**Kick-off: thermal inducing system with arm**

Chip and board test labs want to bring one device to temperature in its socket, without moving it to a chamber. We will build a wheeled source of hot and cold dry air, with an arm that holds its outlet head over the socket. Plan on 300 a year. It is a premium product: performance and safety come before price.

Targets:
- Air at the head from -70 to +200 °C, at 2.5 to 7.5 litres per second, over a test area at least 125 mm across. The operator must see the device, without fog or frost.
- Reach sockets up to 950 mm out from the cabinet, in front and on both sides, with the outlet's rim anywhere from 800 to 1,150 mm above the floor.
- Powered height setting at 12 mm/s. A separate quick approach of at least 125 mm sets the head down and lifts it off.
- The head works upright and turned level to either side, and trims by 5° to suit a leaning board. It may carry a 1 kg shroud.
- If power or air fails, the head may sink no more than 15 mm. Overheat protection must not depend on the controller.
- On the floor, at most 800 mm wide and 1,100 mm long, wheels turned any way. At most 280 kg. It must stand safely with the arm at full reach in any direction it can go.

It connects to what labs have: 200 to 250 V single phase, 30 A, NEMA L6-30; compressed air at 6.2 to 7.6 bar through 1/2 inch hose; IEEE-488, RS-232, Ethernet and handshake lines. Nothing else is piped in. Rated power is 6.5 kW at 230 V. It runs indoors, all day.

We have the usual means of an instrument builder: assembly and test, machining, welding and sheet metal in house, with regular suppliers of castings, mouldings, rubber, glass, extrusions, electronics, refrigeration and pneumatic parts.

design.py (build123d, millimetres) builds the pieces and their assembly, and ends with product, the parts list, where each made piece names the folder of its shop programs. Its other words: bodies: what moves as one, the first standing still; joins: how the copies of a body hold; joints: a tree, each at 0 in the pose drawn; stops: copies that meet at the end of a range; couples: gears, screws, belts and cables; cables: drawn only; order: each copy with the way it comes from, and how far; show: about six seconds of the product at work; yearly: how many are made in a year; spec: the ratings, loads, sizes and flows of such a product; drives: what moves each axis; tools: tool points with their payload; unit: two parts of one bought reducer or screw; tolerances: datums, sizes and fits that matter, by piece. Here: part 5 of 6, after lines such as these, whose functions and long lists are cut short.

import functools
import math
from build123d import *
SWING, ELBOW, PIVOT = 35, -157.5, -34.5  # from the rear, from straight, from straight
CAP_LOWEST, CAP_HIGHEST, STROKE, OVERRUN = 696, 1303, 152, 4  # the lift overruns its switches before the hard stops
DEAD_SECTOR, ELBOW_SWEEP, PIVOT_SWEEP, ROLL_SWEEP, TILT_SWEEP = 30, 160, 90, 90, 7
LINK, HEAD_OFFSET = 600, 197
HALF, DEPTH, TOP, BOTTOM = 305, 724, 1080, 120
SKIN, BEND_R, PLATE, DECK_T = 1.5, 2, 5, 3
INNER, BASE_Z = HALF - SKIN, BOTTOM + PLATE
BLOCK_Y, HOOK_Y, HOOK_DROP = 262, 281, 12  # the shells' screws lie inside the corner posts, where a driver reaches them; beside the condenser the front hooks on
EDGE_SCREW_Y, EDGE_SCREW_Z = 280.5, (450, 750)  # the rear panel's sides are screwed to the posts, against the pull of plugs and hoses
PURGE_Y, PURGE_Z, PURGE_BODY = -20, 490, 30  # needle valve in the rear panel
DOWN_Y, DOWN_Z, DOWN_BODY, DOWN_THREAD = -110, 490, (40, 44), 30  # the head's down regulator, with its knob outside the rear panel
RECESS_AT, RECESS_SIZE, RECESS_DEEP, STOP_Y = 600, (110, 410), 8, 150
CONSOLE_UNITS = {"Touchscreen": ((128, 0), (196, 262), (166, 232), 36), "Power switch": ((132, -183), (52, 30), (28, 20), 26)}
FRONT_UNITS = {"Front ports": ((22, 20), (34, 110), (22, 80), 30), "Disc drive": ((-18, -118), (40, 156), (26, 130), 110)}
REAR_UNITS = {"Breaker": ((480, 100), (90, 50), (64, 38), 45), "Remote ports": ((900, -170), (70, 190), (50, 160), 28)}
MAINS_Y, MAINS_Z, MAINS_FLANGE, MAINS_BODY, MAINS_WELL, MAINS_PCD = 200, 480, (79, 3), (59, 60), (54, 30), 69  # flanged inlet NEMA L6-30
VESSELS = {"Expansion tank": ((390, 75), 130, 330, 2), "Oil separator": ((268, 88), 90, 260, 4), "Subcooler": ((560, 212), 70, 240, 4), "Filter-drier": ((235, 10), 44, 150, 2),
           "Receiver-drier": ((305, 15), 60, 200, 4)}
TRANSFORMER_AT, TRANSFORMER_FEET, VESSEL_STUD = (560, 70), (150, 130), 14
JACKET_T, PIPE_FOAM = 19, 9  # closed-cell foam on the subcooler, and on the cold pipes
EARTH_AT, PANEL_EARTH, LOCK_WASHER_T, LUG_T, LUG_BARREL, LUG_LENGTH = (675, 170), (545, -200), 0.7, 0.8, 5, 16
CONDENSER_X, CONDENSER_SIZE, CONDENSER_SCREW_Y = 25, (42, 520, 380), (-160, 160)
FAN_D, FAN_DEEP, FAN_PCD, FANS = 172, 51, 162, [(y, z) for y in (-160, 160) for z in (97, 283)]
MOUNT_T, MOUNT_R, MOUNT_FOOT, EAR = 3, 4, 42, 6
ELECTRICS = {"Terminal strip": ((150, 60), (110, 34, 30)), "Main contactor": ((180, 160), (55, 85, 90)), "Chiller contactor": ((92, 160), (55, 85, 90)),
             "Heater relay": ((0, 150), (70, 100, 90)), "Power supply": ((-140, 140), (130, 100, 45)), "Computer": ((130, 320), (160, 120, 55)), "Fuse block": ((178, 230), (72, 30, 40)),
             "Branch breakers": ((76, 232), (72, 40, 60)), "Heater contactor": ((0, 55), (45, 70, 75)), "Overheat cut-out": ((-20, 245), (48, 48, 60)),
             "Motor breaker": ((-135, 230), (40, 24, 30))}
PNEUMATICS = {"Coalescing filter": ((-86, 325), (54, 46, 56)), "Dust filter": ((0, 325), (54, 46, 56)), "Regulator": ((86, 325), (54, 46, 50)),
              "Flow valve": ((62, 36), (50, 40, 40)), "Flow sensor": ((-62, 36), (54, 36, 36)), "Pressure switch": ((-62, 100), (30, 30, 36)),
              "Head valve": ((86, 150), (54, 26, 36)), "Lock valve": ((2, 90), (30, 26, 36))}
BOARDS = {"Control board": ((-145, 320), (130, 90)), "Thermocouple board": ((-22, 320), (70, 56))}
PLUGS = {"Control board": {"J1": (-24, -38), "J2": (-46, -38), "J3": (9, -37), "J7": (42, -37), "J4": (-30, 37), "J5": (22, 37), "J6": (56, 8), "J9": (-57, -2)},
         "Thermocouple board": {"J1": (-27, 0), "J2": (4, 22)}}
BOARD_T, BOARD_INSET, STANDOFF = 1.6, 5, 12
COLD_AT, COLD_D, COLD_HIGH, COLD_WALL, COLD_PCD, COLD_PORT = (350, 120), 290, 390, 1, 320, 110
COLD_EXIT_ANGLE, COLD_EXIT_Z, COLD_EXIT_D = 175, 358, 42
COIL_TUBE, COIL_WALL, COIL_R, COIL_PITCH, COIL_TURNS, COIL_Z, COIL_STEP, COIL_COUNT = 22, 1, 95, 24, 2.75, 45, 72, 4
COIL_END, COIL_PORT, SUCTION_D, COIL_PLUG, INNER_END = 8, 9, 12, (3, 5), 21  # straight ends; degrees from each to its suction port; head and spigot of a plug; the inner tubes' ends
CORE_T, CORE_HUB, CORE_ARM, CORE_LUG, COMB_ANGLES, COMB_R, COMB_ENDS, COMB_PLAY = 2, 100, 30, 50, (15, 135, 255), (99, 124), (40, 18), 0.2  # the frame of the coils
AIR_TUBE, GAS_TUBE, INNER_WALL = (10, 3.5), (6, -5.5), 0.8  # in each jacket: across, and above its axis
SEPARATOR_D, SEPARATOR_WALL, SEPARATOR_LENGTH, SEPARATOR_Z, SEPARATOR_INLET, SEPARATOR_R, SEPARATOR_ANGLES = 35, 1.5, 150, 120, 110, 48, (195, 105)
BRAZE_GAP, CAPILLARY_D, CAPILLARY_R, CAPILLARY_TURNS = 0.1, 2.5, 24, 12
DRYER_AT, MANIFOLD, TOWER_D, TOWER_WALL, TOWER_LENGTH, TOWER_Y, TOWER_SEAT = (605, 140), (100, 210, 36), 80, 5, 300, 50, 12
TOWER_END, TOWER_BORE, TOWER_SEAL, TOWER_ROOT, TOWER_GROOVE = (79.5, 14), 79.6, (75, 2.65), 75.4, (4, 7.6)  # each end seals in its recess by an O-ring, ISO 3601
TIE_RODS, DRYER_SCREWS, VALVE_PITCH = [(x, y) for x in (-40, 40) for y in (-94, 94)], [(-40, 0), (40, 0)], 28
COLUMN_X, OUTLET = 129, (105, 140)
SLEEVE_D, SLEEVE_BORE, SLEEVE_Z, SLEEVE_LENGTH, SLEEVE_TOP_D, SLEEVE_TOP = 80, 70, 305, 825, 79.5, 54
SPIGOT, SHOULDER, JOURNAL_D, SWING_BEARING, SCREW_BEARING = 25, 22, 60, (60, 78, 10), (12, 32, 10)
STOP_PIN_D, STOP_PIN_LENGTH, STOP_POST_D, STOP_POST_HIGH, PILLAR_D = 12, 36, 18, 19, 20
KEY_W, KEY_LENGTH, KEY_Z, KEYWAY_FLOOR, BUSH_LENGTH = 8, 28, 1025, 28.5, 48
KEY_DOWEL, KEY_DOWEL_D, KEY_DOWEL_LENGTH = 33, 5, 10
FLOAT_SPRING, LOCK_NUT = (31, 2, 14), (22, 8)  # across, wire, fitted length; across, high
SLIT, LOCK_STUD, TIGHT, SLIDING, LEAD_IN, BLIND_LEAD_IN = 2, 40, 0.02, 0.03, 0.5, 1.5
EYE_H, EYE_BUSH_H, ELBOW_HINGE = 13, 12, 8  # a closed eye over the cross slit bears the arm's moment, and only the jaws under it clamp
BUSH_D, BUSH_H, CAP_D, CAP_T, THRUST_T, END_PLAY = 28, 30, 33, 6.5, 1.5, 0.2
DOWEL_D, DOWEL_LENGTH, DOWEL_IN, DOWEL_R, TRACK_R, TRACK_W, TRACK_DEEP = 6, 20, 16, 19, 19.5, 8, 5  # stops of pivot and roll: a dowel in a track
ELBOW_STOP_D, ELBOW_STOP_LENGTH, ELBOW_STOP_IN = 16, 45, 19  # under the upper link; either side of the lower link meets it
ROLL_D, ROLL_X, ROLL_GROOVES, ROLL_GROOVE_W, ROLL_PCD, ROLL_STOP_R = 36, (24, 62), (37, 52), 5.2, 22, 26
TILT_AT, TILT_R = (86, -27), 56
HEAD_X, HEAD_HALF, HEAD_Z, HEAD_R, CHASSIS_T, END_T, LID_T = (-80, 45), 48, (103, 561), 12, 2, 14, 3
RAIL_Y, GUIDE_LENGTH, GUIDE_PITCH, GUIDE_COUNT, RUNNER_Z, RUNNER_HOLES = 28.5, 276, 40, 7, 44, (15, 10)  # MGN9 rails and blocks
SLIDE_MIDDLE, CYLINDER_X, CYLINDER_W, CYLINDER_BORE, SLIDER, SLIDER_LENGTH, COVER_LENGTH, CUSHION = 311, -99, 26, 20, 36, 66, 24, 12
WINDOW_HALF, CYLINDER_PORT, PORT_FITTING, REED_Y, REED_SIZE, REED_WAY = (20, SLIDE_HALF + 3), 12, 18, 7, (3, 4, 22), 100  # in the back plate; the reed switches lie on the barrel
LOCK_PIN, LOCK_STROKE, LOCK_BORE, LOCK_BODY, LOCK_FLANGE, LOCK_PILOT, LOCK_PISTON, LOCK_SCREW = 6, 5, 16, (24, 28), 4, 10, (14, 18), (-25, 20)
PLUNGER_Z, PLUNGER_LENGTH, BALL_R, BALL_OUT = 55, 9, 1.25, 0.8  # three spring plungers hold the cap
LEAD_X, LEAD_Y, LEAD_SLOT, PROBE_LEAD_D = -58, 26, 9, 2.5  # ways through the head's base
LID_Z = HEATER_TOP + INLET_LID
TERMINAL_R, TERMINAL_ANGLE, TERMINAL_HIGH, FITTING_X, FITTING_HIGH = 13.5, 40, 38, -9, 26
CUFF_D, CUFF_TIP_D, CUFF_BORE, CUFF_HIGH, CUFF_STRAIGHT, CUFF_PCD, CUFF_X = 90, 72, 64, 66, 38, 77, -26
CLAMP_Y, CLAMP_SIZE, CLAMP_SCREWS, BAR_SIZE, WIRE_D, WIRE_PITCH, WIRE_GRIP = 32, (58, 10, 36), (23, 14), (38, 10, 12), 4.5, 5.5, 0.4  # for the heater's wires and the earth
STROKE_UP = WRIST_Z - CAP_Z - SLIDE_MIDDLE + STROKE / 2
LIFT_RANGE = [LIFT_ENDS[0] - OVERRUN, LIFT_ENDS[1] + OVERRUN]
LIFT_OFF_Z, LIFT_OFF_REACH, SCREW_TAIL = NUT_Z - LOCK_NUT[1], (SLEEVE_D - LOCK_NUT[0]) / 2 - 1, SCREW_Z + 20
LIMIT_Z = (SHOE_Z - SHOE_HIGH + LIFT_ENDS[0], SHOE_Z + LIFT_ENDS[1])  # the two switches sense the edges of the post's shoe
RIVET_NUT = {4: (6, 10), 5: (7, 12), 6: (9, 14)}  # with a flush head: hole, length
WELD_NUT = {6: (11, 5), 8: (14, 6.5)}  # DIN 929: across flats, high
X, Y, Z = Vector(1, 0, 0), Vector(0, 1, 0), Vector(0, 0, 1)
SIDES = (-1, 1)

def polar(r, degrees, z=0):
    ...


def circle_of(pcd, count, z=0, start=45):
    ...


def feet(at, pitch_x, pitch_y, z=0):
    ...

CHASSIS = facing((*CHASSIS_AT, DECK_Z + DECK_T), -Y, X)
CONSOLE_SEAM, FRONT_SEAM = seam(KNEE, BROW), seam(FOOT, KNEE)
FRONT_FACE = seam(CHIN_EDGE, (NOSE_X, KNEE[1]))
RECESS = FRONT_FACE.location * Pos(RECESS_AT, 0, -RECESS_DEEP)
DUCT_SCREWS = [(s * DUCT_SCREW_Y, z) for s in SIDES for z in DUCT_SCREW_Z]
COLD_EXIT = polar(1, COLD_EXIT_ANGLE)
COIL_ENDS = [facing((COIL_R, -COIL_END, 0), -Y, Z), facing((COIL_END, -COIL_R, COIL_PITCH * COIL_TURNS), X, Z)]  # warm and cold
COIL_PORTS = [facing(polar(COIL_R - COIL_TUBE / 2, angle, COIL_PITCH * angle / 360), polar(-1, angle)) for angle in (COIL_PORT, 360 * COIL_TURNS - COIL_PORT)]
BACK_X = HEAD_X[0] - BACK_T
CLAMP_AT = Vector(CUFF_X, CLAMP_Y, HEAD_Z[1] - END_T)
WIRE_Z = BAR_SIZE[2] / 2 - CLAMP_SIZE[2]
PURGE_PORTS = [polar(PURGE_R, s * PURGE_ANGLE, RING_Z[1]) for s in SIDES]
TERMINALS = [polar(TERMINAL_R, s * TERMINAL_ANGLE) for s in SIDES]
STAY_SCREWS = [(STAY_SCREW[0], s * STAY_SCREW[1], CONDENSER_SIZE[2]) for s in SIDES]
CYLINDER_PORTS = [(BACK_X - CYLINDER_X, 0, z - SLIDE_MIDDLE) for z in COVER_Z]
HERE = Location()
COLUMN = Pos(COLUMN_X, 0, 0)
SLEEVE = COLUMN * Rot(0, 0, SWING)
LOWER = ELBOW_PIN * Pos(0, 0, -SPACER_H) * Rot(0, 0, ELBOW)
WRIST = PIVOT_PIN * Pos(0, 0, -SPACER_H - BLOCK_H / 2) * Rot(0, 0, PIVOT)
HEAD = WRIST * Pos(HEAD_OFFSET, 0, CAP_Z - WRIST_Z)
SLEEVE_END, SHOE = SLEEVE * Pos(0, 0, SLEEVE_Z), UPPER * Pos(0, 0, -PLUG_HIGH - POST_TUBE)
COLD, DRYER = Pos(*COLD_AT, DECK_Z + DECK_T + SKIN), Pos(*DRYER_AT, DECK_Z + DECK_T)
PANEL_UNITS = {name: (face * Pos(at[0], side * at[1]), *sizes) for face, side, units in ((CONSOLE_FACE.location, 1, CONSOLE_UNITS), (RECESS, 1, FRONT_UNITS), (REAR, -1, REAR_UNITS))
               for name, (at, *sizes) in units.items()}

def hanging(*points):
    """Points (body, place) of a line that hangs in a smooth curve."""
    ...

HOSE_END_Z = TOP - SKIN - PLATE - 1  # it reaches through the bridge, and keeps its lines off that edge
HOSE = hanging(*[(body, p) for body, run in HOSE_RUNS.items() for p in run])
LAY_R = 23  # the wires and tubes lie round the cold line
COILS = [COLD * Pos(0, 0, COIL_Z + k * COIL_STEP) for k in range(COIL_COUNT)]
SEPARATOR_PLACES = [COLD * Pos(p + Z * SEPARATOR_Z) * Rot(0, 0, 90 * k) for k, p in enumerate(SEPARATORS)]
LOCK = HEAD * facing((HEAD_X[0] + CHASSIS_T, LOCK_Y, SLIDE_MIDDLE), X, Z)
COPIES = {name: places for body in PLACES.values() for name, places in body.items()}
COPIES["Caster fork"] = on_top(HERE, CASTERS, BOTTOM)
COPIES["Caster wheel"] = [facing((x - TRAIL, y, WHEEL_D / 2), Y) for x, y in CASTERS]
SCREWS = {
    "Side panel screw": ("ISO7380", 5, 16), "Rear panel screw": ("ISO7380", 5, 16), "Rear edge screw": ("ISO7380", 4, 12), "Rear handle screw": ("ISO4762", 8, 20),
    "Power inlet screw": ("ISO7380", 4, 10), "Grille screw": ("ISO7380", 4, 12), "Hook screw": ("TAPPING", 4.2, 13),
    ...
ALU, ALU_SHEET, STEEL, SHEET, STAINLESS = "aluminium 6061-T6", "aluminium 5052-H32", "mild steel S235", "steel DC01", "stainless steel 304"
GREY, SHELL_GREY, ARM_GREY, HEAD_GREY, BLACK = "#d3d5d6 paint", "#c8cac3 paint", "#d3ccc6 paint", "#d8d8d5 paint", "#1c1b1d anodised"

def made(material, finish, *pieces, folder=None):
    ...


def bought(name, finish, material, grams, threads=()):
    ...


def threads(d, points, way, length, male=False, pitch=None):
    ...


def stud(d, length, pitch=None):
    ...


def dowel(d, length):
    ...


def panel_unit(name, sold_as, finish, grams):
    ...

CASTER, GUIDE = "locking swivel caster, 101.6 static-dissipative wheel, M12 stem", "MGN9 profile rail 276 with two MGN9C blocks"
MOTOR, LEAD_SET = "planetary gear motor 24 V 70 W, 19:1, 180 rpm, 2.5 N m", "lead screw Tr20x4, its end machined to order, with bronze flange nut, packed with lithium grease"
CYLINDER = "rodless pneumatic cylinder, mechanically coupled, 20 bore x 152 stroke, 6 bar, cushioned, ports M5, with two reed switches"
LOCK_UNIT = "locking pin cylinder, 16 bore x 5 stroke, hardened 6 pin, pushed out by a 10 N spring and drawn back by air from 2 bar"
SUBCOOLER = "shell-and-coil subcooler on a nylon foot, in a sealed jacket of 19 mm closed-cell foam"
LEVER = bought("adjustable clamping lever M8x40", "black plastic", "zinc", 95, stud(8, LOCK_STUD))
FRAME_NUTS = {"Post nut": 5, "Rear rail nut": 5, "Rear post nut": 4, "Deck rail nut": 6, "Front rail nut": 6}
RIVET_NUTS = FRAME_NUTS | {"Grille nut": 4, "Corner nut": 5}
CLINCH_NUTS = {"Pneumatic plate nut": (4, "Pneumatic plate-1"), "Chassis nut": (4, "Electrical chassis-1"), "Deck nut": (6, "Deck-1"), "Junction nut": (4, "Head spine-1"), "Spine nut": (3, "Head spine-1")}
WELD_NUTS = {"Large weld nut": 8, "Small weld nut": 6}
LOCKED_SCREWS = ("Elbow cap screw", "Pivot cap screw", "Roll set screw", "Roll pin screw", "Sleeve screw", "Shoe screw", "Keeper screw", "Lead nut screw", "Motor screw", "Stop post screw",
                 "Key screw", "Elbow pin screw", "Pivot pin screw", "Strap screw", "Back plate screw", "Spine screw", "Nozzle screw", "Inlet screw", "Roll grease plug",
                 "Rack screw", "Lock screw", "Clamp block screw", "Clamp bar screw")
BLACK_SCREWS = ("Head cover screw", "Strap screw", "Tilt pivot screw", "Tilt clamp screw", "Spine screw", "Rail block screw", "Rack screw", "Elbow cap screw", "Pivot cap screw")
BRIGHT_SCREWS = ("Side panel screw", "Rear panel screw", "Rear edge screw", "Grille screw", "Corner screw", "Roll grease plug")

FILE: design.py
PIECES = {
    **made(STEEL, GREY, "Base plate", "Corner post", "Side rail", "Deck rail", "Rear rail", "Front rail", "Bridge", "Condenser stay", "Front foot bar", "Front foot", "Rear foot"),
    **made(SHEET, GREY, "Right cheek", "Left cheek", "Top sheet", "Side panel", "Rear panel"),
    **made(STAINLESS, "stainless steel", "Rear handle", "Nozzle", "Heater tube", "Heater inlet", "Core foot", "Core comb", "Separator stand"),
    **made("ABS V0", SHELL_GREY, "Console", "Lower front"),
    **made("ABS", "light grey plastic", "Console block", "Front block"),
    **made(STEEL, "zinc steel", "Deck", "Guide sleeve", "Stop post", "Pillar", "Handle plate"),
    **made(ALU_SHEET, "aluminium", "Electrical chassis", "Pneumatic plate", "Cold box floor", "Cold box shell", "Cold box lid", "Handle strip", "Intake duct"),
    **made("FR4", "green", "Control board", "Thermocouple board"),
    **made("copper", "copper", "Exchanger coil", "Air tube", "Gas tube", "Separator shell", "Separator cap"),
    **made("brass C360", "brass", "Coil plug"),
    **made(ALU, "aluminium", "Upper manifold", "Dryer tower", "Bearing housing", "Sleeve foot", "Handle post", "Head base"),
    **made("phenolic laminate", "#7a4a26 plastic", "Clamp block", "Clamp bar"),
    **made(ALU, HEAD_GREY, "Outlet collar", "Hose collar", folder="hose_collar"),
    **made(ALU, HEAD_GREY, "Column collar", "Head top"),
    **made("phosphor bronze", "bronze", "Guide bush", "Post shoe", "Column key"),
    **made("spring steel", "steel", "Float spring"),
    **made("structural steel S355", "chrome", "Post", "Post plug"),
    **made("steel C45", "blackened steel", "Elbow pin", "Pivot pin", "Roll pin", "Lock rack"),
    **made("steel C45", "blackened steel", "Elbow cap", "Pivot cap", folder="pin_cap"),
    **made(ALU, ARM_GREY, "Upper link", "Lower link"),
    **made(ALU_SHEET, ARM_GREY, "Hose strap"),
    **made(ALU_SHEET, SHELL_GREY, "Intake grille"),
    **made(ALU, BLACK, "Wrist block", "Yoke", "Carriage", "Back plate", "Head ring", "Handle grip"),
    **made(ALU_SHEET, HEAD_GREY, "Head spine", "Head cover"),
    **made("PTFE", "white plastic", "Insulator"),
    **made("silicone", "#5a1620 rubber", "Exhaust spout"),
    **made("silicone", "#e9e6dc foam", "Roof liner", "Inlet pad"),  # closed-cell sponge
    **{name: {"bought": f"{kind} {'' if kind == 'TAPPING' else 'M'}{d}x{length}" + " with thread lock" * (name in LOCKED_SCREWS),
              **({"finish": "blackened steel"} if name in BLACK_SCREWS else {"finish": "zinc steel"} if name in BRIGHT_SCREWS else {})} for name, (kind, d, length) in SCREWS.items()},
    **{name: {"bought": sold_as} for name, sold_as in {
        "Caster nut": "ISO4032 M12 with thread lock", "Tie rod nut": "ISO7040 M6", "Earth nut": "ISO4032 M6", "Purge valve nut": "ISO4035 M12x1", "Drain union nut": "ISO4035 M12x1", "Power inlet nut": "ISO4032 M4", "Standoff": f"STANDOFF M3x{STANDOFF}",
        "Tilt pivot washer": "ISO7089 M8", "Tilt clamp washer": "ISO7089 M6", "Tie rod washer": "ISO7089 M6", "Stay washer": "ISO7089 M6",
        "Tower seal": "ORING {}x{}".format(*TOWER_SEAL), "Cover earth stud": "STUD M4x10", "Cover earth nut": "ISO4032 M4",
        "Handle washer": "ISO7089 M5", "Screw bearing outer ring": "BEARING 6201", "Screw bearing inner ring": "BEARING 6201"}.items()},
    **{name: {"bought": f"CLINCH M{d}"} for name, (d, _) in CLINCH_NUTS.items()},
    **{name: bought(f"rivet nut M{d}, knurled, flush head", "zinc steel", "steel", d - 3, threads(d, [(0, 0, -4.5)], -Z, RIVET_NUT[d][1] - 4.5)) for name, d in RIVET_NUTS.items()},
    **{name: bought(f"weld nut DIN 929 M{d}", GREY, "steel", d - 2, threads(d, [(0, 0, 0)], Z, WELD_NUT[d][1])) for name, d in WELD_NUTS.items()},
    "Swing stop pin": dowel(STOP_PIN_D, STOP_PIN_LENGTH),
    "Elbow stop dowel": dowel(ELBOW_STOP_D, ELBOW_STOP_LENGTH),
    "Key dowel": dowel(KEY_DOWEL_D, KEY_DOWEL_LENGTH),
    **dict.fromkeys(("Pivot stop dowel", "Roll stop dowel", "Elbow pin dowel", "Pivot pin dowel"), dowel(DOWEL_D, DOWEL_LENGTH)),
    "Lower manifold": made(ALU, "aluminium", "Lower manifold")["Lower manifold"] | {"threads": threads(6, [(*p, MANIFOLD[2]) for p in TIE_RODS], -Z, 16)},
    "Caster stem": bought(CASTER, "zinc steel", "steel", 170, threads(12, [(0, 0, 0)], Z, 20, True)),
    "Caster fork": bought(CASTER, "zinc steel", "steel", 420),
    "Caster wheel": bought(CASTER, "dark grey plastic", "PA6", 300),
    **panel_unit("Touchscreen", "touchscreen 10.4 inch, 24 V 15 W", "black plastic", 1700),
    **panel_unit("Power switch", "momentary start and stop rocker switch 250 V 6 A, lit", "black plastic", 35),
    **panel_unit("Front ports", "port strip: USB, mouse, keyboard, printer", "black plastic", 90),
    **panel_unit("Disc drive", "disc drive 5 V", "dark grey plastic", 400),
    "Power inlet": bought("flanged inlet NEMA L6-30, 250 V 30 A", "black plastic", "PA6", 190),
    **panel_unit("Breaker", "circuit breaker, two poles, 250 V 30 A", "black plastic", 200),
    **panel_unit("Remote ports", "port module: IEEE-488, RS-232, Ethernet, handshake", "zinc steel", 250),
    "Emergency stop button": bought("emergency stop button 22, 250 V 6 A", "red plastic", "PA6", 70, stud(22, 14, 1.5)),
    "Stop button nut": bought("ring nut M22x1.5", "black plastic", "PA6", 4, threads(22, [(0, 0, 0)], Z, 6, pitch=1.5)),
    "Air inlet": bought("bulkhead air coupling, 1/2 inch hose, 10 bar", "brass", "brass", 95, stud(20, 22, 1.5)),
    "Air inlet nut": bought("bulkhead nut M20x1.5", "brass", "brass", 35, threads(20, [(0, 0, 0)], Z, 10, pitch=1.5)),
    "Warning tag": bought("self-adhesive flag tag", "#e6b4b0 plastic", "PET", 2),
    "Dust filter mat": bought("washable foam filter mat 10, on self-adhesive hook strips", "dark grey foam", "foam", 50),
    "Main compressor": bought("hermetic compressor 230 V 2200 W, with thermal cut-out and rubber mounts", "black paint", "steel", 36000),
    "Auxiliary compressor": bought("hermetic compressor 230 V 750 W, with thermal cut-out and rubber mounts", "black paint", "steel", 17000),
    "Expansion tank": bought("refrigerant expansion tank 3.5 l, 30 bar, with a 29 bar relief valve from the high side", "black paint", "steel", 3600, stud(8, VESSEL_STUD)),
    "Oil separator": bought("oil separator with float valve and 26 bar cut-out switch, reset by hand", "black paint", "steel", 2300, stud(8, VESSEL_STUD)),
    "Subcooler": bought(SUBCOOLER, "copper", "copper", 1800, stud(8, VESSEL_STUD)),
    "Subcooler jacket": bought(SUBCOOLER, "black foam", "foam", 70),
    "Filter-drier": bought("refrigerant filter-drier", "copper", "copper", 350, stud(8, VESSEL_STUD)),
    "Receiver-drier": bought("receiver-drier 0.4 l, with fusible plug and 26 bar cut-out switch, reset by hand", "black paint", "steel", 900, stud(8, VESSEL_STUD)),
    "Transformer": bought("buck-boost transformer 1 kVA, for 200-250 V mains", "dark grey paint", "steel", 18000),
    "Condenser": bought("finned condenser, two circuits, with shroud", "aluminium", "aluminium", 8500,
                        threads(4, [(CONDENSER_SIZE[0], y + s * FAN_PCD / 2, z) for y, z in FANS for s in SIDES], -X, 6) + threads(4, [(0, y, z) for y, z in DUCT_SCREWS], X, 6)
                        + threads(6, STAY_SCREWS, -Z, 12)),
    "Fan": bought("axial fan 172 x 51, 230 V 27 W", "black plastic", "aluminium", 900),
    "Coalescing filter": bought("coalescing air filter G1/2, with float drain", "aluminium", "aluminium", 480),
    "Dust filter": bought("air filter 1 um G1/2", "aluminium", "aluminium", 460),
    "Regulator": bought("air regulator G1/2 with gauge", "dark grey paint", "aluminium", 450),
    "Flow valve": bought("proportional flow valve 24 V 8 W", "brass", "brass", 600),
    "Flow sensor": bought("air flow sensor 10 l/s, 24 V, with a contact that closes at 1.5 l/s", "blue plastic", "PBT-GF30", 160),
    "Pressure switch": bought("air pressure switch 5 bar, 24 V", "black plastic", "PA6", 70),
    "Head valve": bought("5/3 solenoid valve, closed centre, two coils 24 V 3 W, with restrictors", "aluminium", "aluminium", 300),
    "Lock valve": bought("3/2 solenoid valve, venting at rest, 24 V 3 W", "aluminium", "aluminium", 130),
    # 0.5 bar sets an upright head down gently; 3 bar drives a level one forward with 70 N
    "Down regulator": bought("panel air regulator G1/8 with reverse flow, 0.5 to 4 bar, locking knob with a scale", "black plastic", "aluminium", 150, threads(DOWN_THREAD, [(0, 0, 0)], Z, 10, True, 1.5)),
    "Down regulator nut": bought("panel nut M30x1.5", "black plastic", "PA6", 6, threads(DOWN_THREAD, [(0, 0, 0)], Z, 6, pitch=1.5)),
    "Drain union": bought("bulkhead push-in union M12x1, tube 6", "brass", "brass", 22, stud(12, 16, 1)),
    "Purge valve": bought("needle valve 1.5 l/s, for a panel", "brass", "brass", 70, threads(12, [(0, 0, 0)], Z, 9, True, 1)),
    "Terminal strip": bought("terminal strip 250 V 40 A, with earth bar", "grey plastic", "PA6", 180),
    "Fuse block": bought("fuse block 250 V with four fuses T2A, one in each live leg of the control circuit and of the fans", "grey plastic", "PA6", 120),
    "Branch breakers": bought("two circuit breakers, two poles each, 250 V 20 A, for heater and transformer", "grey plastic", "PA6", 480),
    "Heater contactor": bought("contactor, two poles, 250 V 25 A, coil 24 V", "grey plastic", "PA6", 300),
    "Overheat cut-out": bought("temperature limiter for type K, trips at 240 C or on a broken probe, reset by hand, 24 V", "black plastic", "PA6", 140),
    "Motor breaker": bought("thermal circuit breaker 2 A, 24 V, reset by hand", "black plastic", "PA6", 30),
    "Main contactor": bought("contactor, two poles, 250 V 40 A, coil 230 V, with a holding contact", "grey plastic", "PA6", 520),
    "Chiller contactor": bought("contactor, two poles, 250 V 25 A, coil 24 V", "grey plastic", "PA6", 480),
    "Heater relay": bought("solid-state relay 250 V 25 A on heat sink", BLACK, "aluminium", 600),
    "Power supply": bought("power supply 230 V to 24 V 300 W, fused", "aluminium", "aluminium", 650),
    "Computer": bought("embedded computer with hard disk, 24 V 25 W", "dark grey paint", "aluminium", 1300),
    "Cold box foam": bought("polyurethane foam resin, two-part, poured", "#e3cf8a foam", "foam", 900),
    "Desiccant cartridge": bought("molecular sieve cartridge 70 x 300", "#cdbb9a plastic", "PP", 860),
    "Dryer valve": bought("3/2 solenoid valve 24 V 5 W, with muffler", "black plastic", "aluminium", 160),
    "Shuttle valve": bought("shuttle valve with purge orifice", "aluminium", "aluminium", 190),
    "Keeper washer": bought("heavy washer DIN 7349 for M4, 12 x 1.6", "zinc steel", "steel", 1.2),
    "Swing bearing outer ring": bought("ball bearing 6812-2RS, 60 x 78 x 10", "steel", "steel", 65),
    "Swing bearing inner ring": bought("ball bearing 6812-2RS, 60 x 78 x 10", "steel", "steel", 40),
    **{f"{joint} lock lever": LEVER for joint in ("Swing", "Elbow", "Pivot", "Roll")},
    "Lift motor": bought(MOTOR, "black paint", "steel", 850),
    "Lift motor shaft": bought(MOTOR, "steel", "steel", 20),
    "Lead screw": bought(LEAD_SET, "steel", "steel", 1090, threads(12, [(0, 0, -SCREW_TAIL)], Z, SCREW_TAIL - SCREW_BEARING[2] + 1, True, 1)),
    "Bearing nut": bought("round bearing lock nut M12x1, 22 x 8, with thread lock", "steel", "steel", 16, threads(12, [(0, 0, 0)], Z, LOCK_NUT[1], pitch=1)),
    "Lift-off switch": bought("inductive switch M8, flush, 2 mm, 24 V, PNP, normally open, with a side lead", "brass", "brass", 16, stud(8, LIFT_OFF_REACH, 1)),
    "Lead nut": bought(LEAD_SET, "bronze", "bronze", 320),
    "Wiper": bought("wiper ring 63.5 x 71.5 x 4", "black rubber", "rubber NBR", 4),
    **dict.fromkeys(("Bush band", "Shoe band"), bought("guide band 25 x 1.5, bronze-filled PTFE, cut to length", "#6b5a3a plastic", "PTFE", 24) | {"flexible": True}),
    "Limit switch": bought("inductive limit switch M8, flush, 2 mm on all metals, 24 V, PNP, normally closed", "brass", "brass", 14, stud(8, 4.5, 1)),
    **{name: bought(f"wrapped bronze bush 25 x 28 x {length}", "bronze", "bronze", round(1.07 * length))
       for name, length in (("Elbow eye bush", EYE_BUSH_H), ("Elbow bush", BUSH_H - EYE_H - SLIT), ("Pivot bush", BUSH_H))},
    **{f"{joint} thrust washer": bought("bronze thrust washer 25 x 33 x 1.5", "bronze", "bronze", 5) for joint in ("Elbow", "Pivot")},
    "Guide rail": bought(GUIDE, "steel", "steel", 105),
    "Rail block": bought(GUIDE, "steel", "steel", 16, threads(3, feet((0, 0), *RUNNER_HOLES[::-1], 10), -Z, 3.5)),
    "Cylinder barrel": bought(CYLINDER, BLACK, "aluminium", 310, threads(5, CYLINDER_PORTS, -X, 6)),
    "Cylinder slider": bought(CYLINDER, BLACK, "aluminium", 210),
    "Cylinder fitting": bought("straight push-in fitting M5, tube 4, with a hexagon socket inside", "stainless steel", "brass", 4, stud(5, 4)),
    "Lock cylinder": bought(LOCK_UNIT, "aluminium", "aluminium", 50),
    "Lock pin": bought(LOCK_UNIT, "steel", "steel", 10),
    **dict.fromkeys(("Hose cuff", "Outlet cuff"), bought("screw-on cuff for a spiral hose 62, pitch 10", "black plastic", "PA6", 32)),
    "Junction block": bought("terminal block, 16 ways, with thermocouple terminals", "green plastic", "PA6", 20),
    **dict.fromkeys(("Earth lock washer", "Head lock washer"), bought("toothed lock washer for M6, DIN 6798 A", "zinc steel", "steel", 0.4)),
    **dict.fromkeys(("Earth lug", "Head earth lug"), bought("ring terminal lug for M6", "zinc steel", "copper", 2)),
    "Cable bush": bought("push-in cable grommet 9", "black plastic", "PA6", 0.3),
    "Grommet": bought("cable grommet 40", "black rubber", "rubber", 4),
    "Keypad": bought("membrane keypad, up and down, hold to run, 3.3 V", "#b9b6b4 plastic", "PET", 4),
    "Glass cap": bought("double-walled borosilicate cap, 140 bore", "clear", "glass", 830),
    "Wall liner": bought("silicone sponge strip 6 x 32, self-adhesive, 250 C", "#e9e6dc foam", "silicone", 30),
    "Cap plunger": bought("spring plunger M4 x 9, plastic ball, 12 to 18 N, with thread lock", "blackened steel", "steel", 0.6, threads(4, [(0, 0, BALL_OUT - BALL_R)], Z, PLUNGER_LENGTH, True)),
    "Type K socket": bought("miniature thermocouple panel socket, type K", "yellow plastic", "PA6", 4),
    "Type T socket": bought("miniature thermocouple panel socket, type T", "blue plastic", "PA6", 4),
    "Purge fitting": bought("push-in elbow M5, tube 4", "black plastic", "brass", 4, stud(5, 6)),
    "Air thermocouple": bought("thermocouple probe type T, 1.5, with M5 fitting", "stainless steel", "stainless steel", 4, stud(5, 4.5)),
    "Overheat probe": bought("thermocouple probe type K, 1.5, with M5 fitting", "stainless steel", "stainless steel", 4, stud(5, 4.5)),
    "Nozzle spacer": bought("stainless spacer 6 x 4.3 x 8", "stainless steel", "stainless steel", 0.9),
    "Nozzle liner": bought("mica tube 14 x 12", "#8a7a66 ceramic", "mica", 9),
    **dict.fromkeys(("Heater lock washer", "Cover lock washer"), bought("toothed lock washer for M4, DIN 6798 A, stainless", "stainless steel", "stainless steel", 0.2)),
    **dict.fromkeys(("Heater earth lug", "Cover earth lug"), bought("ring terminal lug for M4, nickel", "stainless steel", "nickel", 1.5)),
    "Heater element": bought("open-coil air heater element on mica, 230 V 3200 W", "#8a7a66 ceramic", "mica", 75),
    "Heater terminal": bought("ceramic feed-through M6 with a 3 mm pin, 250 V 20 A", "#e8e2d4 ceramic", "ceramic", 14, stud(6, 7)),
    "Air fitting": bought("compression fitting M12x1 for a 12 tube", "stainless steel", "stainless steel", 32, stud(12, 9, 1)),
    "Heater lagging": bought("glass felt pipe section 42 x 70", "#e9e6dc felt", "felt", 100),
    "Inlet seal": bought("O-ring 34 x 2.65, phenyl silicone PVMQ, -100 to 200 C", "red rubber", "silicone", 1),
}


def names(*pieces):
    return [f"{piece}-{k + 1}" for piece in pieces for k in range(len(COPIES[piece]))]


def each(piece, other, how):
    """Joins every copy of a piece to one copy."""
    return [[name, other, how] for name in names(piece)]


def way_of(place, way):
    return [round(v, 6) + 0.0 for v in (place * Pos(way)).position - place.position]


def put(piece, way=Z, travel=None):
    """Steps for all copies of a piece; way is in its own coordinates, and screws come in along their axis."""
    steps = {}
    for name, place in zip(names(piece), COPIES[piece]):
        steps.setdefault(tuple(way_of(place, way)), []).append(name)
    return [{"put": group, "from": list(heading), "travel": travel or (SCREWS[piece][2] + 2 if piece in SCREWS else 20)} for heading, group in steps.items()]


def fit(*pieces):
    return [step for piece in pieces for step in put(piece)]


def one(copies_, way, travel):
    return [{"put": copies_, "from": list(way), "travel": travel}]


def reach_in(piece, lift=None, side=None):
    """In through the nearer side of the cabinet, then along their own axis."""
    steps = {}
    for name, place in zip(names(piece), COPIES[piece]):
        along = Vector(way_of(place, Z)) * (lift or SCREWS[piece][2] + 2)
        steps.setdefault((tuple(along), tuple(side or Y * math.copysign(650, place.position.Y))), []).append(name)
    return [{"put": group, "path": path} for path, group in steps.items()]


def lift_in(copy, *moves):
    """Over the bottom rail and out of the side."""
    return [{"put": [copy], "path": [list(move) for move in moves]}]


def aside(name, *steps):
    return [{"group": name, "steps": [step for some in steps for step in some]}]


def hang(joint, link, travel):
    """A link goes up onto its pin, and the cap holds it there."""
    return one([f"@{link}"], -Z, travel) + put(f"{joint} thrust washer", -Z, 45) + put(f"{joint} cap", Z, 50) + put(f"{joint} cap screw", Z, 70)


FORWARD = Vector(way_of(WRIST, X))
# Pipes, wires and hose are laid, and the refrigerant is charged, before the side panels go on; these steps are left out
ORDER = [
    *fit("Base plate", *WELD_NUTS), *put("Corner post"), *put("Front rail", X), *put("Rear rail", Y, 60),
    *one(["Side rail-1", "Side rail-3", "Deck rail-1"], -Y, 60), *one(["Side rail-2", "Side rail-4", "Deck rail-2"], Y, 60),
    *put("Bridge"), *put("Condenser stay", -X), *put("Corner nut"), *put("Right cheek", -Y, 60), *put("Left cheek", Y, 60), *put("Top sheet"),
    *put("Front foot bar", -X), *put("Front foot"), *put("Rear foot", -Y), *fit(*FRAME_NUTS, "Corner screw"),
    *[step for k in range(1, 5) for step in one([f"Caster stem-{k}", f"Caster fork-{k}", f"Caster wheel-{k}"], -Z, 30)], *reach_in("Caster nut", 55, -760 * X),
    *reach_in("Pillar", 65, -400 * X), *put("Pillar screw"), *lift_in("Bearing housing-1", 5 * Z, -400 * X), *reach_in("Housing screw", 45, -400 * X),
    *put("Outlet cuff"), *put("Outlet collar", Z, 50), *reach_in("Outlet screw", 40, -400 * X),
    *lift_in("Earth lock washer-1", 70 * Z, 200 * X), *lift_in("Earth lug-1", 70 * Z, 200 * X), *reach_in("Earth screw", 70, 200 * X),
    *aside("sleeve foot", put("Sleeve foot"), one(names("Screw bearing outer ring", "Screw bearing inner ring"), Z, 30), fit("Float spring", "Keeper washer", "Keeper screw")),
    *aside("guide bush", fit("Guide bush", "Wiper"), put("Bush band", -Z, 50)), *aside("shoe", put("Post shoe"), put("Shoe band", -Z, 35)),
    *aside("column", put("Post"), put("Post plug"), one(["@guide bush"], -Z, 460), one(["@shoe"], -Z, 30), put("Shoe screw"), one(names("Lead screw", "Lead nut"), -Z, 260), put("Lead nut screw"),
           put("Guide sleeve", -Z, 500), one(["@sleeve foot"], -Z, 60), put("Sleeve screw"), put("Bearing nut", Z, 50),
           one(names("Swing bearing outer ring", "Swing bearing inner ring"), -Z, 20), one(names("Lift motor", "Lift motor shaft"), -Z, 35), put("Motor screw")),
    *one(["@column"], Z, 950), *put("Column collar", Z, 450),
    *[lift_in(name, -70 * Z, Y * math.copysign(60, at.position.Y), -400 * X)[0] for name, at in zip(names("Collar screw"), COPIES["Collar screw"])],
    *put("Swing lock lever", Z, 50), *reach_in("Column key", 45, -400 * X), *reach_in("Key screw", 45, -400 * X), *reach_in("Key dowel", 45, -400 * X),
    *put("Swing stop pin", Z, 800), *put("Limit switch", Z, 500), *put("Lift-off switch", Z, 500), *lift_in("Stop post-1", 5 * Z, 600 * X), *reach_in("Stop post screw", side=600 * X),
    *aside("condenser", fit("Condenser", "Fan", "Fan screw")), *one(["@condenser"], -X, 300), *fit("Condenser screw", "Stay washer", "Stay screw"), *put("Intake duct", -X, 40), *put("Duct screw"),
    *lift_in("Main compressor-1", 55 * Z, -350 * Y), *lift_in("Auxiliary compressor-1", 55 * Z, -350 * Y), *reach_in("Compressor screw", 375),
    *lift_in("Transformer-1", 55 * Z, 300 * Y), *reach_in("Transformer screw", 200),
    *[step for name in ("Filter-drier", "Receiver-drier", "Oil separator", "Expansion tank") for step in reach_in(name, 65)],
    {"put": names("Subcooler", "Subcooler jacket"), "path": [list(65 * Z), list(200 * Y)]},
    *aside("air plate", fit("Pneumatic plate", "Pneumatic plate nut", *PNEUMATICS, "Valve screw")), *lift_in("@air plate", 55 * Z, 170 * Y), *reach_in("Pneumatic plate screw", 375),
    *aside("separator 1", one(["Separator shell-1"], Z, 20), one(["Separator cap-1"], -Z, 20), one(["Separator cap-3"], Z, 20)),
    *aside("separator 2", one(["Separator shell-2"], Z, 20), one(["Separator cap-2"], -Z, 20), one(["Separator cap-4"], Z, 20)),
    *[step for k in range(1, COIL_COUNT + 1) for step in aside(
        f"exchanger {k}", one([f"Exchanger coil-{k}"], Z, 20), [step | {"lead": COIL_PITCH, "at": COLD.position} for inner in ("Air", "Gas") for step in one([f"{inner} tube-{k}"], -Z, COIL_STEP + COIL_PITCH)],
        one([f"Coil plug-{2 * k - 1}"], -Y, 20), one([f"Coil plug-{2 * k}"], X, 20))],
    # The core is piped, brazed and leak-tested in the open, and only then lowered into its can
    *aside("core", one(["Core comb-1"], Z, 20), *[lift_in(f"@exchanger {k + 1}", polar(-20, COMB_ANGLES[0]), 400 * Z) for k in range(COIL_COUNT)],
           *[one([f"Core comb-{k + 1}"], polar(1, COMB_ANGLES[k]), 30) for k in (1, 2)], put("Core foot", -Z, 70), put("Separator stand", Z, 360),
           one(["@separator 1"], Z, 300), one(["@separator 2"], Z, 300)),
    *aside("cold box", put("Cold box floor"), put("Cold box shell"), one(["@core"], Z, 400),
           [{"put": ["Cold box foam-1"], "in_place": "poured"}], put("Cold box lid")),
    *aside("chassis", fit("Electrical chassis", "Chassis nut"), put("Standoff", -Z), fit(*ELECTRICS, "Unit screw", *BOARDS, "Board screw")),
    *[step for k in (1, 2) for step in aside(f"tower {k}", one([f"Dryer tower-{k}"], Z, 20), one([f"Tower seal-{k}"], -Z, 20), one([f"Tower seal-{k + 2}"], Z, 20))],
    *aside("deck", fit("Deck", "Deck nut", "Grommet"), one(["@chassis"], Z, 20),
           fit("Chassis screw", "Lower manifold", "Dryer screw"), one(["@tower 1"], Z, 20), one(["@tower 2"], Z, 20), put("Desiccant cartridge", Z, 310),
           put("Upper manifold", -Z), put("Tie rod"), fit("Tie rod washer", "Tie rod nut", "Dryer valve", "Shuttle valve", "Dryer valve screw"), one(["@cold box"], Z, 420), put("Cold box screw")),
    *lift_in("@deck", 12 * Z, -640 * Y), *reach_in("Deck screw"),
    *aside("console", put("Console"), put("Console block", -Z), *[put(name, Z, 50) for name in CONSOLE_UNITS], put("Console unit screw")),
    *aside("front", put("Lower front"), put("Front block", -Z), fit("Hook screw", "Grille nut"), *[put(name, Z, 120) for name in FRONT_UNITS], put("Front unit screw"),
           put("Emergency stop button", Z, 50), put("Stop button nut", Z, 50)),
    *lift_in("@front", FRONT_SEAM.x_dir * HOOK_DROP, FRONT_SEAM.z_dir * 120), *one(["@console"], CONSOLE_SEAM.z_dir, 60), *reach_in("Shell screw", 300),
    *aside("grille", put("Intake grille"), put("Dust filter mat", -Z)), *one(["@grille"], FRONT_FACE.z_dir, 20), *put("Grille screw"),

    *aside("rear", put("Rear panel"), *[put(name, Z, 50) for name in REAR_UNITS], fit("Rear unit screw", "Rear handle", "Handle plate", "Rear handle screw"), put("Air inlet", Z, 30), put("Air inlet nut", Z, 30),
           put("Purge valve", -Z, 30), put("Purge valve nut", Z, 30), put("Down regulator", -Z, 45), put("Down regulator nut", Z, 45),
           fit("Drain union", "Drain union nut"), put("Power inlet", Z, 70), fit("Power inlet screw", "Power inlet nut"),
           put("Earth stud"), *[one([name], -X, 20) for name in ("Earth lock washer-2", "Earth lug-2", "Earth nut-1")]),
    *one(["@rear"], X, 60), *fit("Rear panel screw", "Rear edge screw"), *put("Warning tag", X, 40),
    *aside("elbow pin", fit("Elbow pin", "Elbow pin dowel")), *aside("pivot pin", fit("Pivot pin", "Pivot pin dowel")),
    *aside("upper link", put("Upper link"), one(["@elbow pin"], -Z, 35), put("Elbow pin screw"), put("Elbow stop dowel", -Z, 25)), *one(["@upper link"], Z, 70), *put("Root screw"),
    *aside("lower link", put("Lower link"), put("Elbow bush", Z, 35), put("Elbow eye bush"), one(["@pivot pin"], -Z, 35), put("Pivot pin screw"), put("Hose strap", Z, 40), put("Strap screw")),
    *hang("Elbow", "lower link", 40), *put("Elbow lock lever", Z, 50),
    *aside("yoke", put("Yoke"), put("Roll pin", -Z), put("Roll pin screw")),
    *aside("wrist", put("Wrist block"), put("Pivot bush", Z, 35), fit("Pivot stop dowel", "Roll stop dowel"), one(["@yoke"], FORWARD, 45), fit("Roll set screw", "Roll grease plug"), put("Roll lock lever", Z, 50)),
    *hang("Pivot", "wrist", 40), *put("Pivot lock lever", Z, 50),
    *aside("heater inlet", put("Heater inlet"), put("Inlet seal", -Z), put("Heater terminal", Z, 120), put("Air fitting"), put("Heater element", -Z)),
    *aside("heater", put("Nozzle"), put("Heater tube"), one(["@heater inlet"], Z, 310), put("Inlet screw"), put("Overheat probe", Z, 25)),
    *aside("carriage", put("Carriage"), one(names("Cylinder barrel", "Cylinder slider"), FORWARD, 40), put("Lock rack", X, 40), fit("Rack screw", "Cylinder fitting")),
    *aside("slide", fit("Head spine", "Junction nut", "Spine nut"), put("Back plate", -X), fit("Back plate screw", "Cable bush", "Junction block", "Junction screw", "Guide rail", "Rail screw"),
           one(["Rail block-1", "Rail block-3"], -Z, 120), one(["Rail block-2", "Rail block-4"], Z, 120),
           one(["@carriage"], -FORWARD, 40), fit("Cylinder screw", "Rail block screw"), one(names("Lock cylinder", "Lock pin"), FORWARD, 20), put("Lock screw")),
    *aside("head top", fit("Head top", "Hose cuff"), put("Hose collar", Z, 50), put("Hose collar screw"), put("Clamp block", -Z), put("Clamp block screw"), put("Clamp bar", -Y), put("Clamp bar screw")),
    *aside("head cover", put("Head cover"), put("Cover earth stud", -Z), fit("Cover lock washer", "Cover earth lug", "Cover earth nut"),
           fit("Keypad", "Handle post", "Handle grip", "Handle strip", "Handle washer", "Handle screw")),
    *aside("head", put("Head base"), put("Head ring", -Z), fit("Ring screw", "Purge fitting", "Type K socket", "Type T socket", "Head lock washer", "Head earth lug", "Head earth screw"),
           put("Wall liner", -Z, 50), put("Roof liner", -Z, 50), put("Exhaust spout", Z, 35), put("Insulator", Z, 40), put("Nozzle spacer"), one(["@heater"], Z, 120),
           fit("Nozzle screw", "Heater lock washer", "Heater earth lug", "Heater earth screw"), put("Heater lagging", Z, 360), *[one([name], Z, 45) for name in names("Inlet pad")],
           put("Nozzle liner", -Z, 120), put("Air thermocouple"), one(["@slide"], -FORWARD, 40), one(["@head top"], Z, 60), put("Spine screw"),
           one(["@head cover"], FORWARD, 140), put("Head cover screw"), put("Glass cap", -Z, 90), put("Cap plunger")),
    *one(["@head"], FORWARD, 60), *fit("Tilt pivot washer", "Tilt pivot screw", "Tilt clamp washer", "Tilt clamp screw"),
    *one(["Side panel-1"], -Y, 20), *one(["Side panel-2"], Y, 20), *put("Side panel screw"),
]

JOINS = [
    # The frame is MIG welded; the cheeks and the top are stitched on from inside
    *[[name, "Base plate-1", "weld"] for name in (*names("Corner post", "Front rail", "Front foot bar", "Rear foot", *WELD_NUTS), "Side rail-1", "Side rail-2", "Rear rail-1")],
    ["Front foot bar-1", "Front rail-1", "weld"], *each("Front foot", "Front foot bar-1", "weld"), ["Rear foot-1", "Right cheek-1", "weld"], ["Rear foot-2", "Left cheek-1", "weld"],
    *[[f"{rail}-{k + 1}", f"Corner post-{post + k % 2}", "weld"] for rail in ("Side rail", "Deck rail") for k in range(len(COPIES[rail])) for post in (1, 3)],
    *[[rail, f"Corner post-{post}", "weld"] for rail in names("Rear rail") for post in (3, 4)],
    *[[stay, f"Corner post-{k + 1}", "weld"] for k, stay in enumerate(names("Condenser stay"))],
    ["Bridge-1", "Side rail-3", "weld"], ["Bridge-1", "Side rail-4", "weld"], ["Top sheet-1", "Right cheek-1", "weld"], ["Top sheet-1", "Left cheek-1", "weld"],
    *[[cheek, f"{tube_}-{k + 2 * j}", "weld"] for k, cheek in ((1, "Right cheek-1"), (2, "Left cheek-1")) for tube_ in ("Corner post", "Side rail") for j in (0, 1)],
    # Rivet nuts are set with a pulling tool, and grip by their bulge
    *[[nut, f"Corner post-{post}", "crimp"] for nut, post in zip(names("Post nut"), (1, 1, 3, 3, 2, 2, 4, 4))], *each("Front rail nut", "Front rail-1", "crimp"),
    *[[nut, f"Rear rail-{k // 3 + 1}", "crimp"] for k, nut in enumerate(names("Rear rail nut"))], *[[nut, f"Deck rail-{k % 2 + 1}", "crimp"] for k, nut in enumerate(names("Deck rail nut"))],
    *[[nut, f"Corner post-{k // len(EDGE_SCREW_Z) + 3}", "crimp"] for k, nut in enumerate(names("Rear post nut"))],
    *[[nut, f"Corner post-{k + 3}", "crimp"] for k, nut in enumerate(names("Corner nut"))], ["Cover earth stud-1", "Head cover-1", "press"],
    *[join for name, (_, sheet) in CLINCH_NUTS.items() for join in each(name, sheet, "press")],
    *each("Console block", "Console-1", "glue"), *each("Front block", "Lower front-1", "glue"),
    *each("Grille nut", "Lower front-1", "crimp"), ["Dust filter mat-1", "Intake grille-1", "glue"],  # only its hook strips are glued, and the mat peels off them
    *each("Standoff", "Electrical chassis-1", "press"), ["Warning tag-1", "Air inlet-1", "glue"],
    ["Cold box shell-1", "Cold box floor-1", "weld"], ["Cold box foam-1", "Cold box shell-1", "glue"], ["Cold box lid-1", "Cold box foam-1", "glue"],
    ["Core foot-1", "Cold box foam-1", "glue"], *each("Core comb", "Core foot-1", "weld"), ["Separator stand-1", "Core foot-1", "weld"],
    # Caps, plugs and tubes are silver brazed with a torch, and so are coils and separators to their frame
    *[join for comb in names("Core comb") for join in each("Exchanger coil", comb, "solder")], *each("Separator shell", "Separator stand-1", "solder"),
    *[[cap, f"Separator shell-{k % 2 + 1}", "solder"] for k, cap in enumerate(names("Separator cap"))],
    *[[plug_, f"{tube_}-{k // 2 + 1}", "solder"] for k, plug_ in enumerate(names("Coil plug")) for tube_ in ("Exchanger coil", "Air tube", "Gas tube")],
    ["Swing bearing inner ring-1", "Sleeve foot-1", "press"],
    ["Swing bearing outer ring-1", "Bearing housing-1", "glue"], ["Guide bush-1", "Guide sleeve-1", "glue"],  # with retaining compound
    ["Wiper-1", "Guide bush-1", "press"], ["Post plug-1", "Post-1", "weld"],
    ["Elbow bush-1", "Lower link-1", "press"], ["Elbow eye bush-1", "Lower link-1", "press"], ["Pivot bush-1", "Wrist block-1", "press"],
    # The dowels are a light drive fit, m6 in H7, and it is retaining compound that keeps them in
    ["Swing stop pin-1", "Sleeve foot-1", "press"], ["Elbow stop dowel-1", "Upper link-1", "press"],
    ["Pivot stop dowel-1", "Wrist block-1", "press"], ["Roll stop dowel-1", "Wrist block-1", "press"],
    ["Elbow pin dowel-1", "Elbow pin-1", "press"], ["Pivot pin dowel-1", "Pivot pin-1", "press"],
    *[[pin, seat, "press"] for k, pin in enumerate(names("Key dowel")) for seat in (f"Column key-{k // 2 + 1}", "Guide sleeve-1")],
    *each("Heater terminal", "Heater element-1", "crimp"),
    # With silicone adhesive
    *[[name, "Head ring-1", "glue"] for name in names("Roof liner", "Wall liner", "Exhaust spout", "Type K socket", "Type T socket")],
    ["Hose cuff-1", "Hose collar-1", "glue"], ["Outlet cuff-1", "Outlet collar-1", "glue"],  # and onto the hose, so that it can't unscrew
    ["Heater tube-1", "Nozzle-1", "weld"], ["Keypad-1", "Head cover-1", "glue"],
    # The felt and the pads are pushed on by hand, and grommets hold by their barbs
    ["Heater lagging-1", "Heater tube-1", "press"], *each("Inlet pad", "Heater terminal-1", "press"), *each("Cable bush", "Head spine-1", "press"),
]

UNFOLDED = {"elbow": -ELBOW}
SWING_RANGE = [DEAD_SECTOR / 2 - SWING, 360 - DEAD_SECTOR / 2 - SWING]
ELBOW_RANGE, PIVOT_RANGE = [[s * sweep_ - pose for s in SIDES] for sweep_, pose in ((ELBOW_SWEEP, ELBOW), (PIVOT_SWEEP, PIVOT))]
ROLL_RANGE, TILT_RANGE, STROKE_RANGE, LOCK_RANGE = [-ROLL_SWEEP, ROLL_SWEEP], [-TILT_SWEEP, TILT_SWEEP], [STROKE_UP - STROKE, STROKE_UP], [0, LOCK_STROKE]


def joint(name, kind, on_body, moves, at, axis, **more):
    return {"name": name, "type": kind, "on": on_body, "moves": moves, "at": at.position, "axis": axis, **more}


# Swing, elbow, pivot and roll are set by hand, and held by a lever that draws their slit shut; the tilt by its two clamp screws
JOINTS = [
    joint("swing", "hinge", "cabinet", "sleeve", COLUMN * Pos(0, 0, TOP), Z, range=SWING_RANGE, after={"lift": LIFT_RANGE[1]}, holds_by=["Column collar-1", "Guide sleeve-1"]),
    joint("lift", "slide", "sleeve", "upper arm", COLUMN * Pos(0, 0, KEY_Z), Z, range=LIFT_RANGE, after=UNFOLDED),
    joint("lift screw", "hinge", "sleeve", "lead screw", SLEEVE_END, Z),
    joint("elbow", "hinge", "upper arm", "lower arm", LOWER, Z, range=ELBOW_RANGE, after={"lift": LIFT_RANGE[1], "pivot": -PIVOT}, holds_by=["Elbow bush-1", "Elbow pin-1"]),
    joint("pivot", "hinge", "lower arm", "wrist", WRIST, Z, range=PIVOT_RANGE, after=UNFOLDED, holds_by=["Pivot bush-1", "Pivot pin-1"]),
    joint("roll", "hinge", "wrist", "yoke", WRIST * Pos(ROLL_X[1], 0, 0), FORWARD, range=ROLL_RANGE, after=UNFOLDED, holds_by=["Wrist block-1", "Roll pin-1"]),
    joint("tilt", "hinge", "yoke", "carriage", WRIST * Pos(TILT_AT[0], 0, TILT_AT[1]), way_of(WRIST, Y), range=TILT_RANGE, after=UNFOLDED, holds_by=["Tilt clamp washer-1", "Yoke-1"]),
    joint("stroke", "slide", "carriage", "head", WRIST * Pos(HEAD_OFFSET + CYLINDER_X, 0, 0), Z, range=STROKE_RANGE, after=UNFOLDED),
    joint("head lock", "slide", "head", "lock pin", LOCK, -FORWARD, range=LOCK_RANGE, after=UNFOLDED | {"stroke": STROKE_UP}),
    *[joint(f"caster {k + 1}", "hinge", "cabinet", f"fork {k + 1}", at, Z) for k, at in enumerate(COPIES["Caster fork"])],
    *[joint(f"caster wheel {k + 1}", "hinge", f"fork {k + 1}", f"wheel {k + 1}", at, Y) for k, at in enumerate(COPIES["Caster wheel"])],
]
STOPS = [("swing", SWING_RANGE, "Swing stop pin-1", "Stop post-1"), ("lift", LIFT_RANGE, "Post-1", "Column key-1"), ("elbow", ELBOW_RANGE, "Elbow stop dowel-1", "Lower link-1"),
         ("pivot", PIVOT_RANGE, "Pivot stop dowel-1", "Pivot pin-1"), ("roll", ROLL_RANGE, "Yoke-1", "Roll stop dowel-1"), ("tilt", TILT_RANGE, "Tilt clamp screw-1", "Yoke-1"),
         ("stroke", STROKE_RANGE, "Cylinder barrel-1", "Carriage-1"), ("head lock", LOCK_RANGE, "Lock pin-1", "Lock cylinder-1")]

# ======== Hose, pipes and wires

def bent(body, place, d, *corners):
    """Points of a line that runs straight from corner to corner, and rounds each."""
    corners, points = [(place * Pos(*tuple(p))).position for p in corners], []
    legs = [b - a for a, b in zip(corners, corners[1:])]
    for k, leg in enumerate(legs):
        way = leg.normalized()
        backs = [3.3 * d * math.tan(math.radians(leg.get_angle(legs[j])) / 2) if 0 <= j < len(legs) else 0 for j in (k - 1, k + 1)]
        room = min(1, leg.length / (sum(backs) + 1e-6))
        ends = [corners[k] + way * backs[0] * room, corners[k + 1] - way * backs[1] * room]
        points += [[body, p, way] for p in ends[:1 + ((ends[1] - ends[0]).length > 1)]]
    return points


def line(d, finish, *parts):
    return {"d": d, "finish": finish, "through": [[body, at, way.normalized()] for part in parts for body, at, way in part]}


def in_cabinet(d, finish, *corners):
    return line(d, finish, bent("cabinet", HERE, d, *corners))


def lagged(d, *corners):
    """A cold pipe in its foam."""
    return line(d + 2 * PIPE_FOAM, "black foam", bent("cabinet", HERE, d + PIPE_FOAM / 2, *corners))


def in_head(d, finish, *corners):
    return line(d, finish, bent("head", HEAD, d, *corners))


def beside_cold_line(angle):
    """Points of a line in the hose, at this angle in the outlet; the bundle twists evenly, so that +x there becomes the head's front."""
    sides = [X]
    for _, _, way in HOSE:
        sides.append(way.cross(sides[-1]).cross(way).normalized())
    twist = sides[-1].get_signed_angle(FORWARD, -Z)
    return [[body, at + side.rotate(Axis((0, 0, 0), way), angle + twist * k / (len(HOSE) - 1)) * LAY_R, way] for k, ((body, at, way), side) in enumerate(zip(HOSE, sides[1:]))]


def into_head(angle, z):
    """Where a line comes out of the hose, and drops to the height z."""
    spot = Vector(CUFF_X, 0) + polar(LAY_R, -angle)
    return spot + Z * (HEAD_Z[1] - 7), spot + Z * z


def up_hose(d, angle, cabinet):
    mouth = Vector(*OUTLET) + polar(LAY_R, angle)
    return bent("cabinet", HERE, d, *cabinet, mouth + Z * cabinet[-1][2], mouth + Z * (HOSE_END_Z - 2)) + beside_cold_line(angle)


def through_hose(d, finish, angle, cabinet, head):
    """A line from the cabinet to the head."""
    return line(d, finish, up_hose(d, angle, cabinet), bent("head", HEAD, d, *into_head(angle, head[0]), *head[1:]))


def plug(board, ref, out=0):
    """Over a connector of a board."""
    return tuple((CHASSIS * Pos(*BOARDS[board][0]) * Pos(*PLUGS[board][ref], STANDOFF - MOUNT_T + BOARD_T + out)).position)


def from_control(ref, out):
    return plug("Control board", ref), plug("Control board", ref, out)


def behind(unit, out=0):
    return tuple((PANEL_UNITS[unit][0] * Pos(0, 0, -PANEL_UNITS[unit][3] - out)).position)


def through_clamp(k, *onward):
    """Down from the hose, between the clamp's block and its bar."""
    at = CLAMP_AT + Vector(k * WIRE_PITCH, (WIRE_GRIP - WIRE_D) / 2, WIRE_Z)
    return [at.Z + 28, at + Z * 10, (at.X, at.Y, onward[0]), *onward[1:]]


def to_purge_port(s, *start):
    """Down the head's corner, out through the notch in its spine, and in a loop onto the ring."""
    down = bent("head", HEAD, 4, *start, (-66, s * 36, 190), (-63, s * LEAD_Y, 150), (-63, s * LEAD_Y, 110), (HEAD_X[0] - 3, s * LEAD_Y, 110))
    loop = [(HEAD_X[0] - 3, s * LEAD_Y, 110), (-95, s * 31, 108), (-98, s * 44, 103), (-84, s * 59, 98), (-48, s * 79, 97.5), (-8, s * 88, 97.5), (36, s * 76, 97.5), (62, s * 52, 99),
            PURGE_PORTS[s > 0] + Vector(-2, s * 3, 5)]
    return down + hanging(*[("head", (HEAD * Pos(*tuple(p))).position) for p in loop])[1:]


def to_terminal(k, way):
    """Sideways onto the pin."""
    return [TERMINALS[k] + Z * (LID_Z + TERMINAL_HIGH - 3) + way * out for out in (22, 1.5)]


def to_lug(place, out=22):
    return [(place * Pos(x, 0, LUG_BARREL / 2)).position for x in (LUG_LENGTH + out, LUG_LENGTH)]


def head_lug(name, out=22):
    return to_lug(HEAD.inverse() * COPIES[f"{name} earth lug"][0], out)


def from_down_regulator(x, high):
    """Up from one of its ports, and along the rear panel to the left side."""
    return [(x, DOWN_Y, DOWN_Z + DOWN_BODY[0] / 2), (x, DOWN_Y, high), (x, 268, high)]


def from_purge(y, high):
    return [(DEPTH - SKIN - PURGE_BODY - out, PURGE_Y + y, z) for out, z in ((0, PURGE_Z), (16, PURGE_Z), (16, high))]


def from_stub(vessel, k, high):
    """Up from a stub of a vessel."""
    at, d, top, stubs = VESSELS[vessel]
    return [Vector(*at) + circle_of(d / 2.5, stubs, z, 0)[k] for z in (BASE_Z + top, high)]


def to_stub(vessel, k, high):
    return from_stub(vessel, k, high)[::-1]


def in_box(*points):
    """Points of the cold box, as the cabinet sees them."""
    return [(COLD * Pos(*tuple(p))).position for p in points]


def tube_end(inner, coil, cold, out):
    """Out of the warm or the cold end of an inner tube."""
    return [(COILS[coil] * COIL_ENDS[cold] * Pos(inner[1], 0, INNER_END - COIL_END + z)).position for z in (0, out)]


def jacket_port(coil, cold, out):
    return [(COILS[coil] * COIL_PORTS[cold] * Pos(0, 0, z)).position for z in (0, out)]


def jumper(d, start, end):
    """One bend, from the cold end of a coil to the warm end of the next."""
    return in_cabinet(d, COPPER, start[0], (start[1] + end[1]) / 2, end[0])


def lane(x, y, *heights):
    """Straight up or down inside the coils."""
    return in_box(*[(x, y, z) for z in heights])


def gas_z(coil, cold):
    return COIL_Z + coil * COIL_STEP + cold * COIL_PITCH * COIL_TURNS + GAS_TUBE[1]


def on_separator(k, *points):
    return [(SEPARATOR_PLACES[k] * Pos(*p)).position for p in points]


def capillary(start, at, end):
    """1.8 m of it, wound downward about a point."""
    turns = [["cabinet", Vector(at) + polar(CAPILLARY_R, 90 * k, -0.75 * k), polar(1, 90 * k + 90)] for k in range(4 * CAPILLARY_TURNS + 1)]
    first, last = turns[0][1], turns[-1][1]
    return line(CAPILLARY_D, COPPER, bent("cabinet", HERE, CAPILLARY_D, *start, first - 16 * Y, first)[:-1], turns, bent("cabinet", HERE, CAPILLARY_D, last, last + 16 * Y, *end)[1:])


ABOVE_BOX, LAGGED_FROM, CORNER, PORT_CORNER, FITTING_END = COLD_HIGH + 55, COLD_HIGH - 18, COIL_R - INNER_END, COIL_R - COIL_TUBE / 2, BACK_X + PORT_FITTING
PIPE_TOP, REED_X = COLD.position.Z + ABOVE_BOX + 8, CYLINDER_X + (CYLINDER_W + REED_SIZE[0]) / 2
INLET_HIGH, FOAMED_FROM = SEPARATOR_Z + SEPARATOR_INLET, in_box(COLD_EXIT * (COIL_R - 20) + Z * COLD_EXIT_Z)[0]
STOP_END = [tuple((RECESS * Pos(0, STOP_Y, z)).position) for z in (-45, -90)]
LIMIT_LEAD = [[(SLEEVE * Pos(polar(r, angle, z))).position for r, angle, z in lead] for lead in (
    *[((54, 180, height + 6 * s), (54, 180, height + 20 * s), (47, 180, height + 60 * s), (47, 180, 450)) for height, s in zip(LIMIT_Z, (1, -1))],
    ((44, 172, SLEEVE_Z + LIFT_OFF_Z), (44, 160, SLEEVE_Z + LIFT_OFF_Z + 4), (44, 160, 420), (47, 180, 450)))]
SLACK_TURNS = [("sleeve" if k < 3 else "cabinet", Vector(COLUMN_X, 0) + polar(54, SWING + 180 + 45 * k, 450 + 6 * k)) for k in range(11)]
MAINS_BACK = DEPTH - MAINS_BODY[1]
MAINS, LOOM, EARTH, COUPLE, COPPER, AIR, PILOT = "black rubber", "grey plastic", "green plastic", "#7a5230 plastic", "copper", "blue plastic", "black plastic"
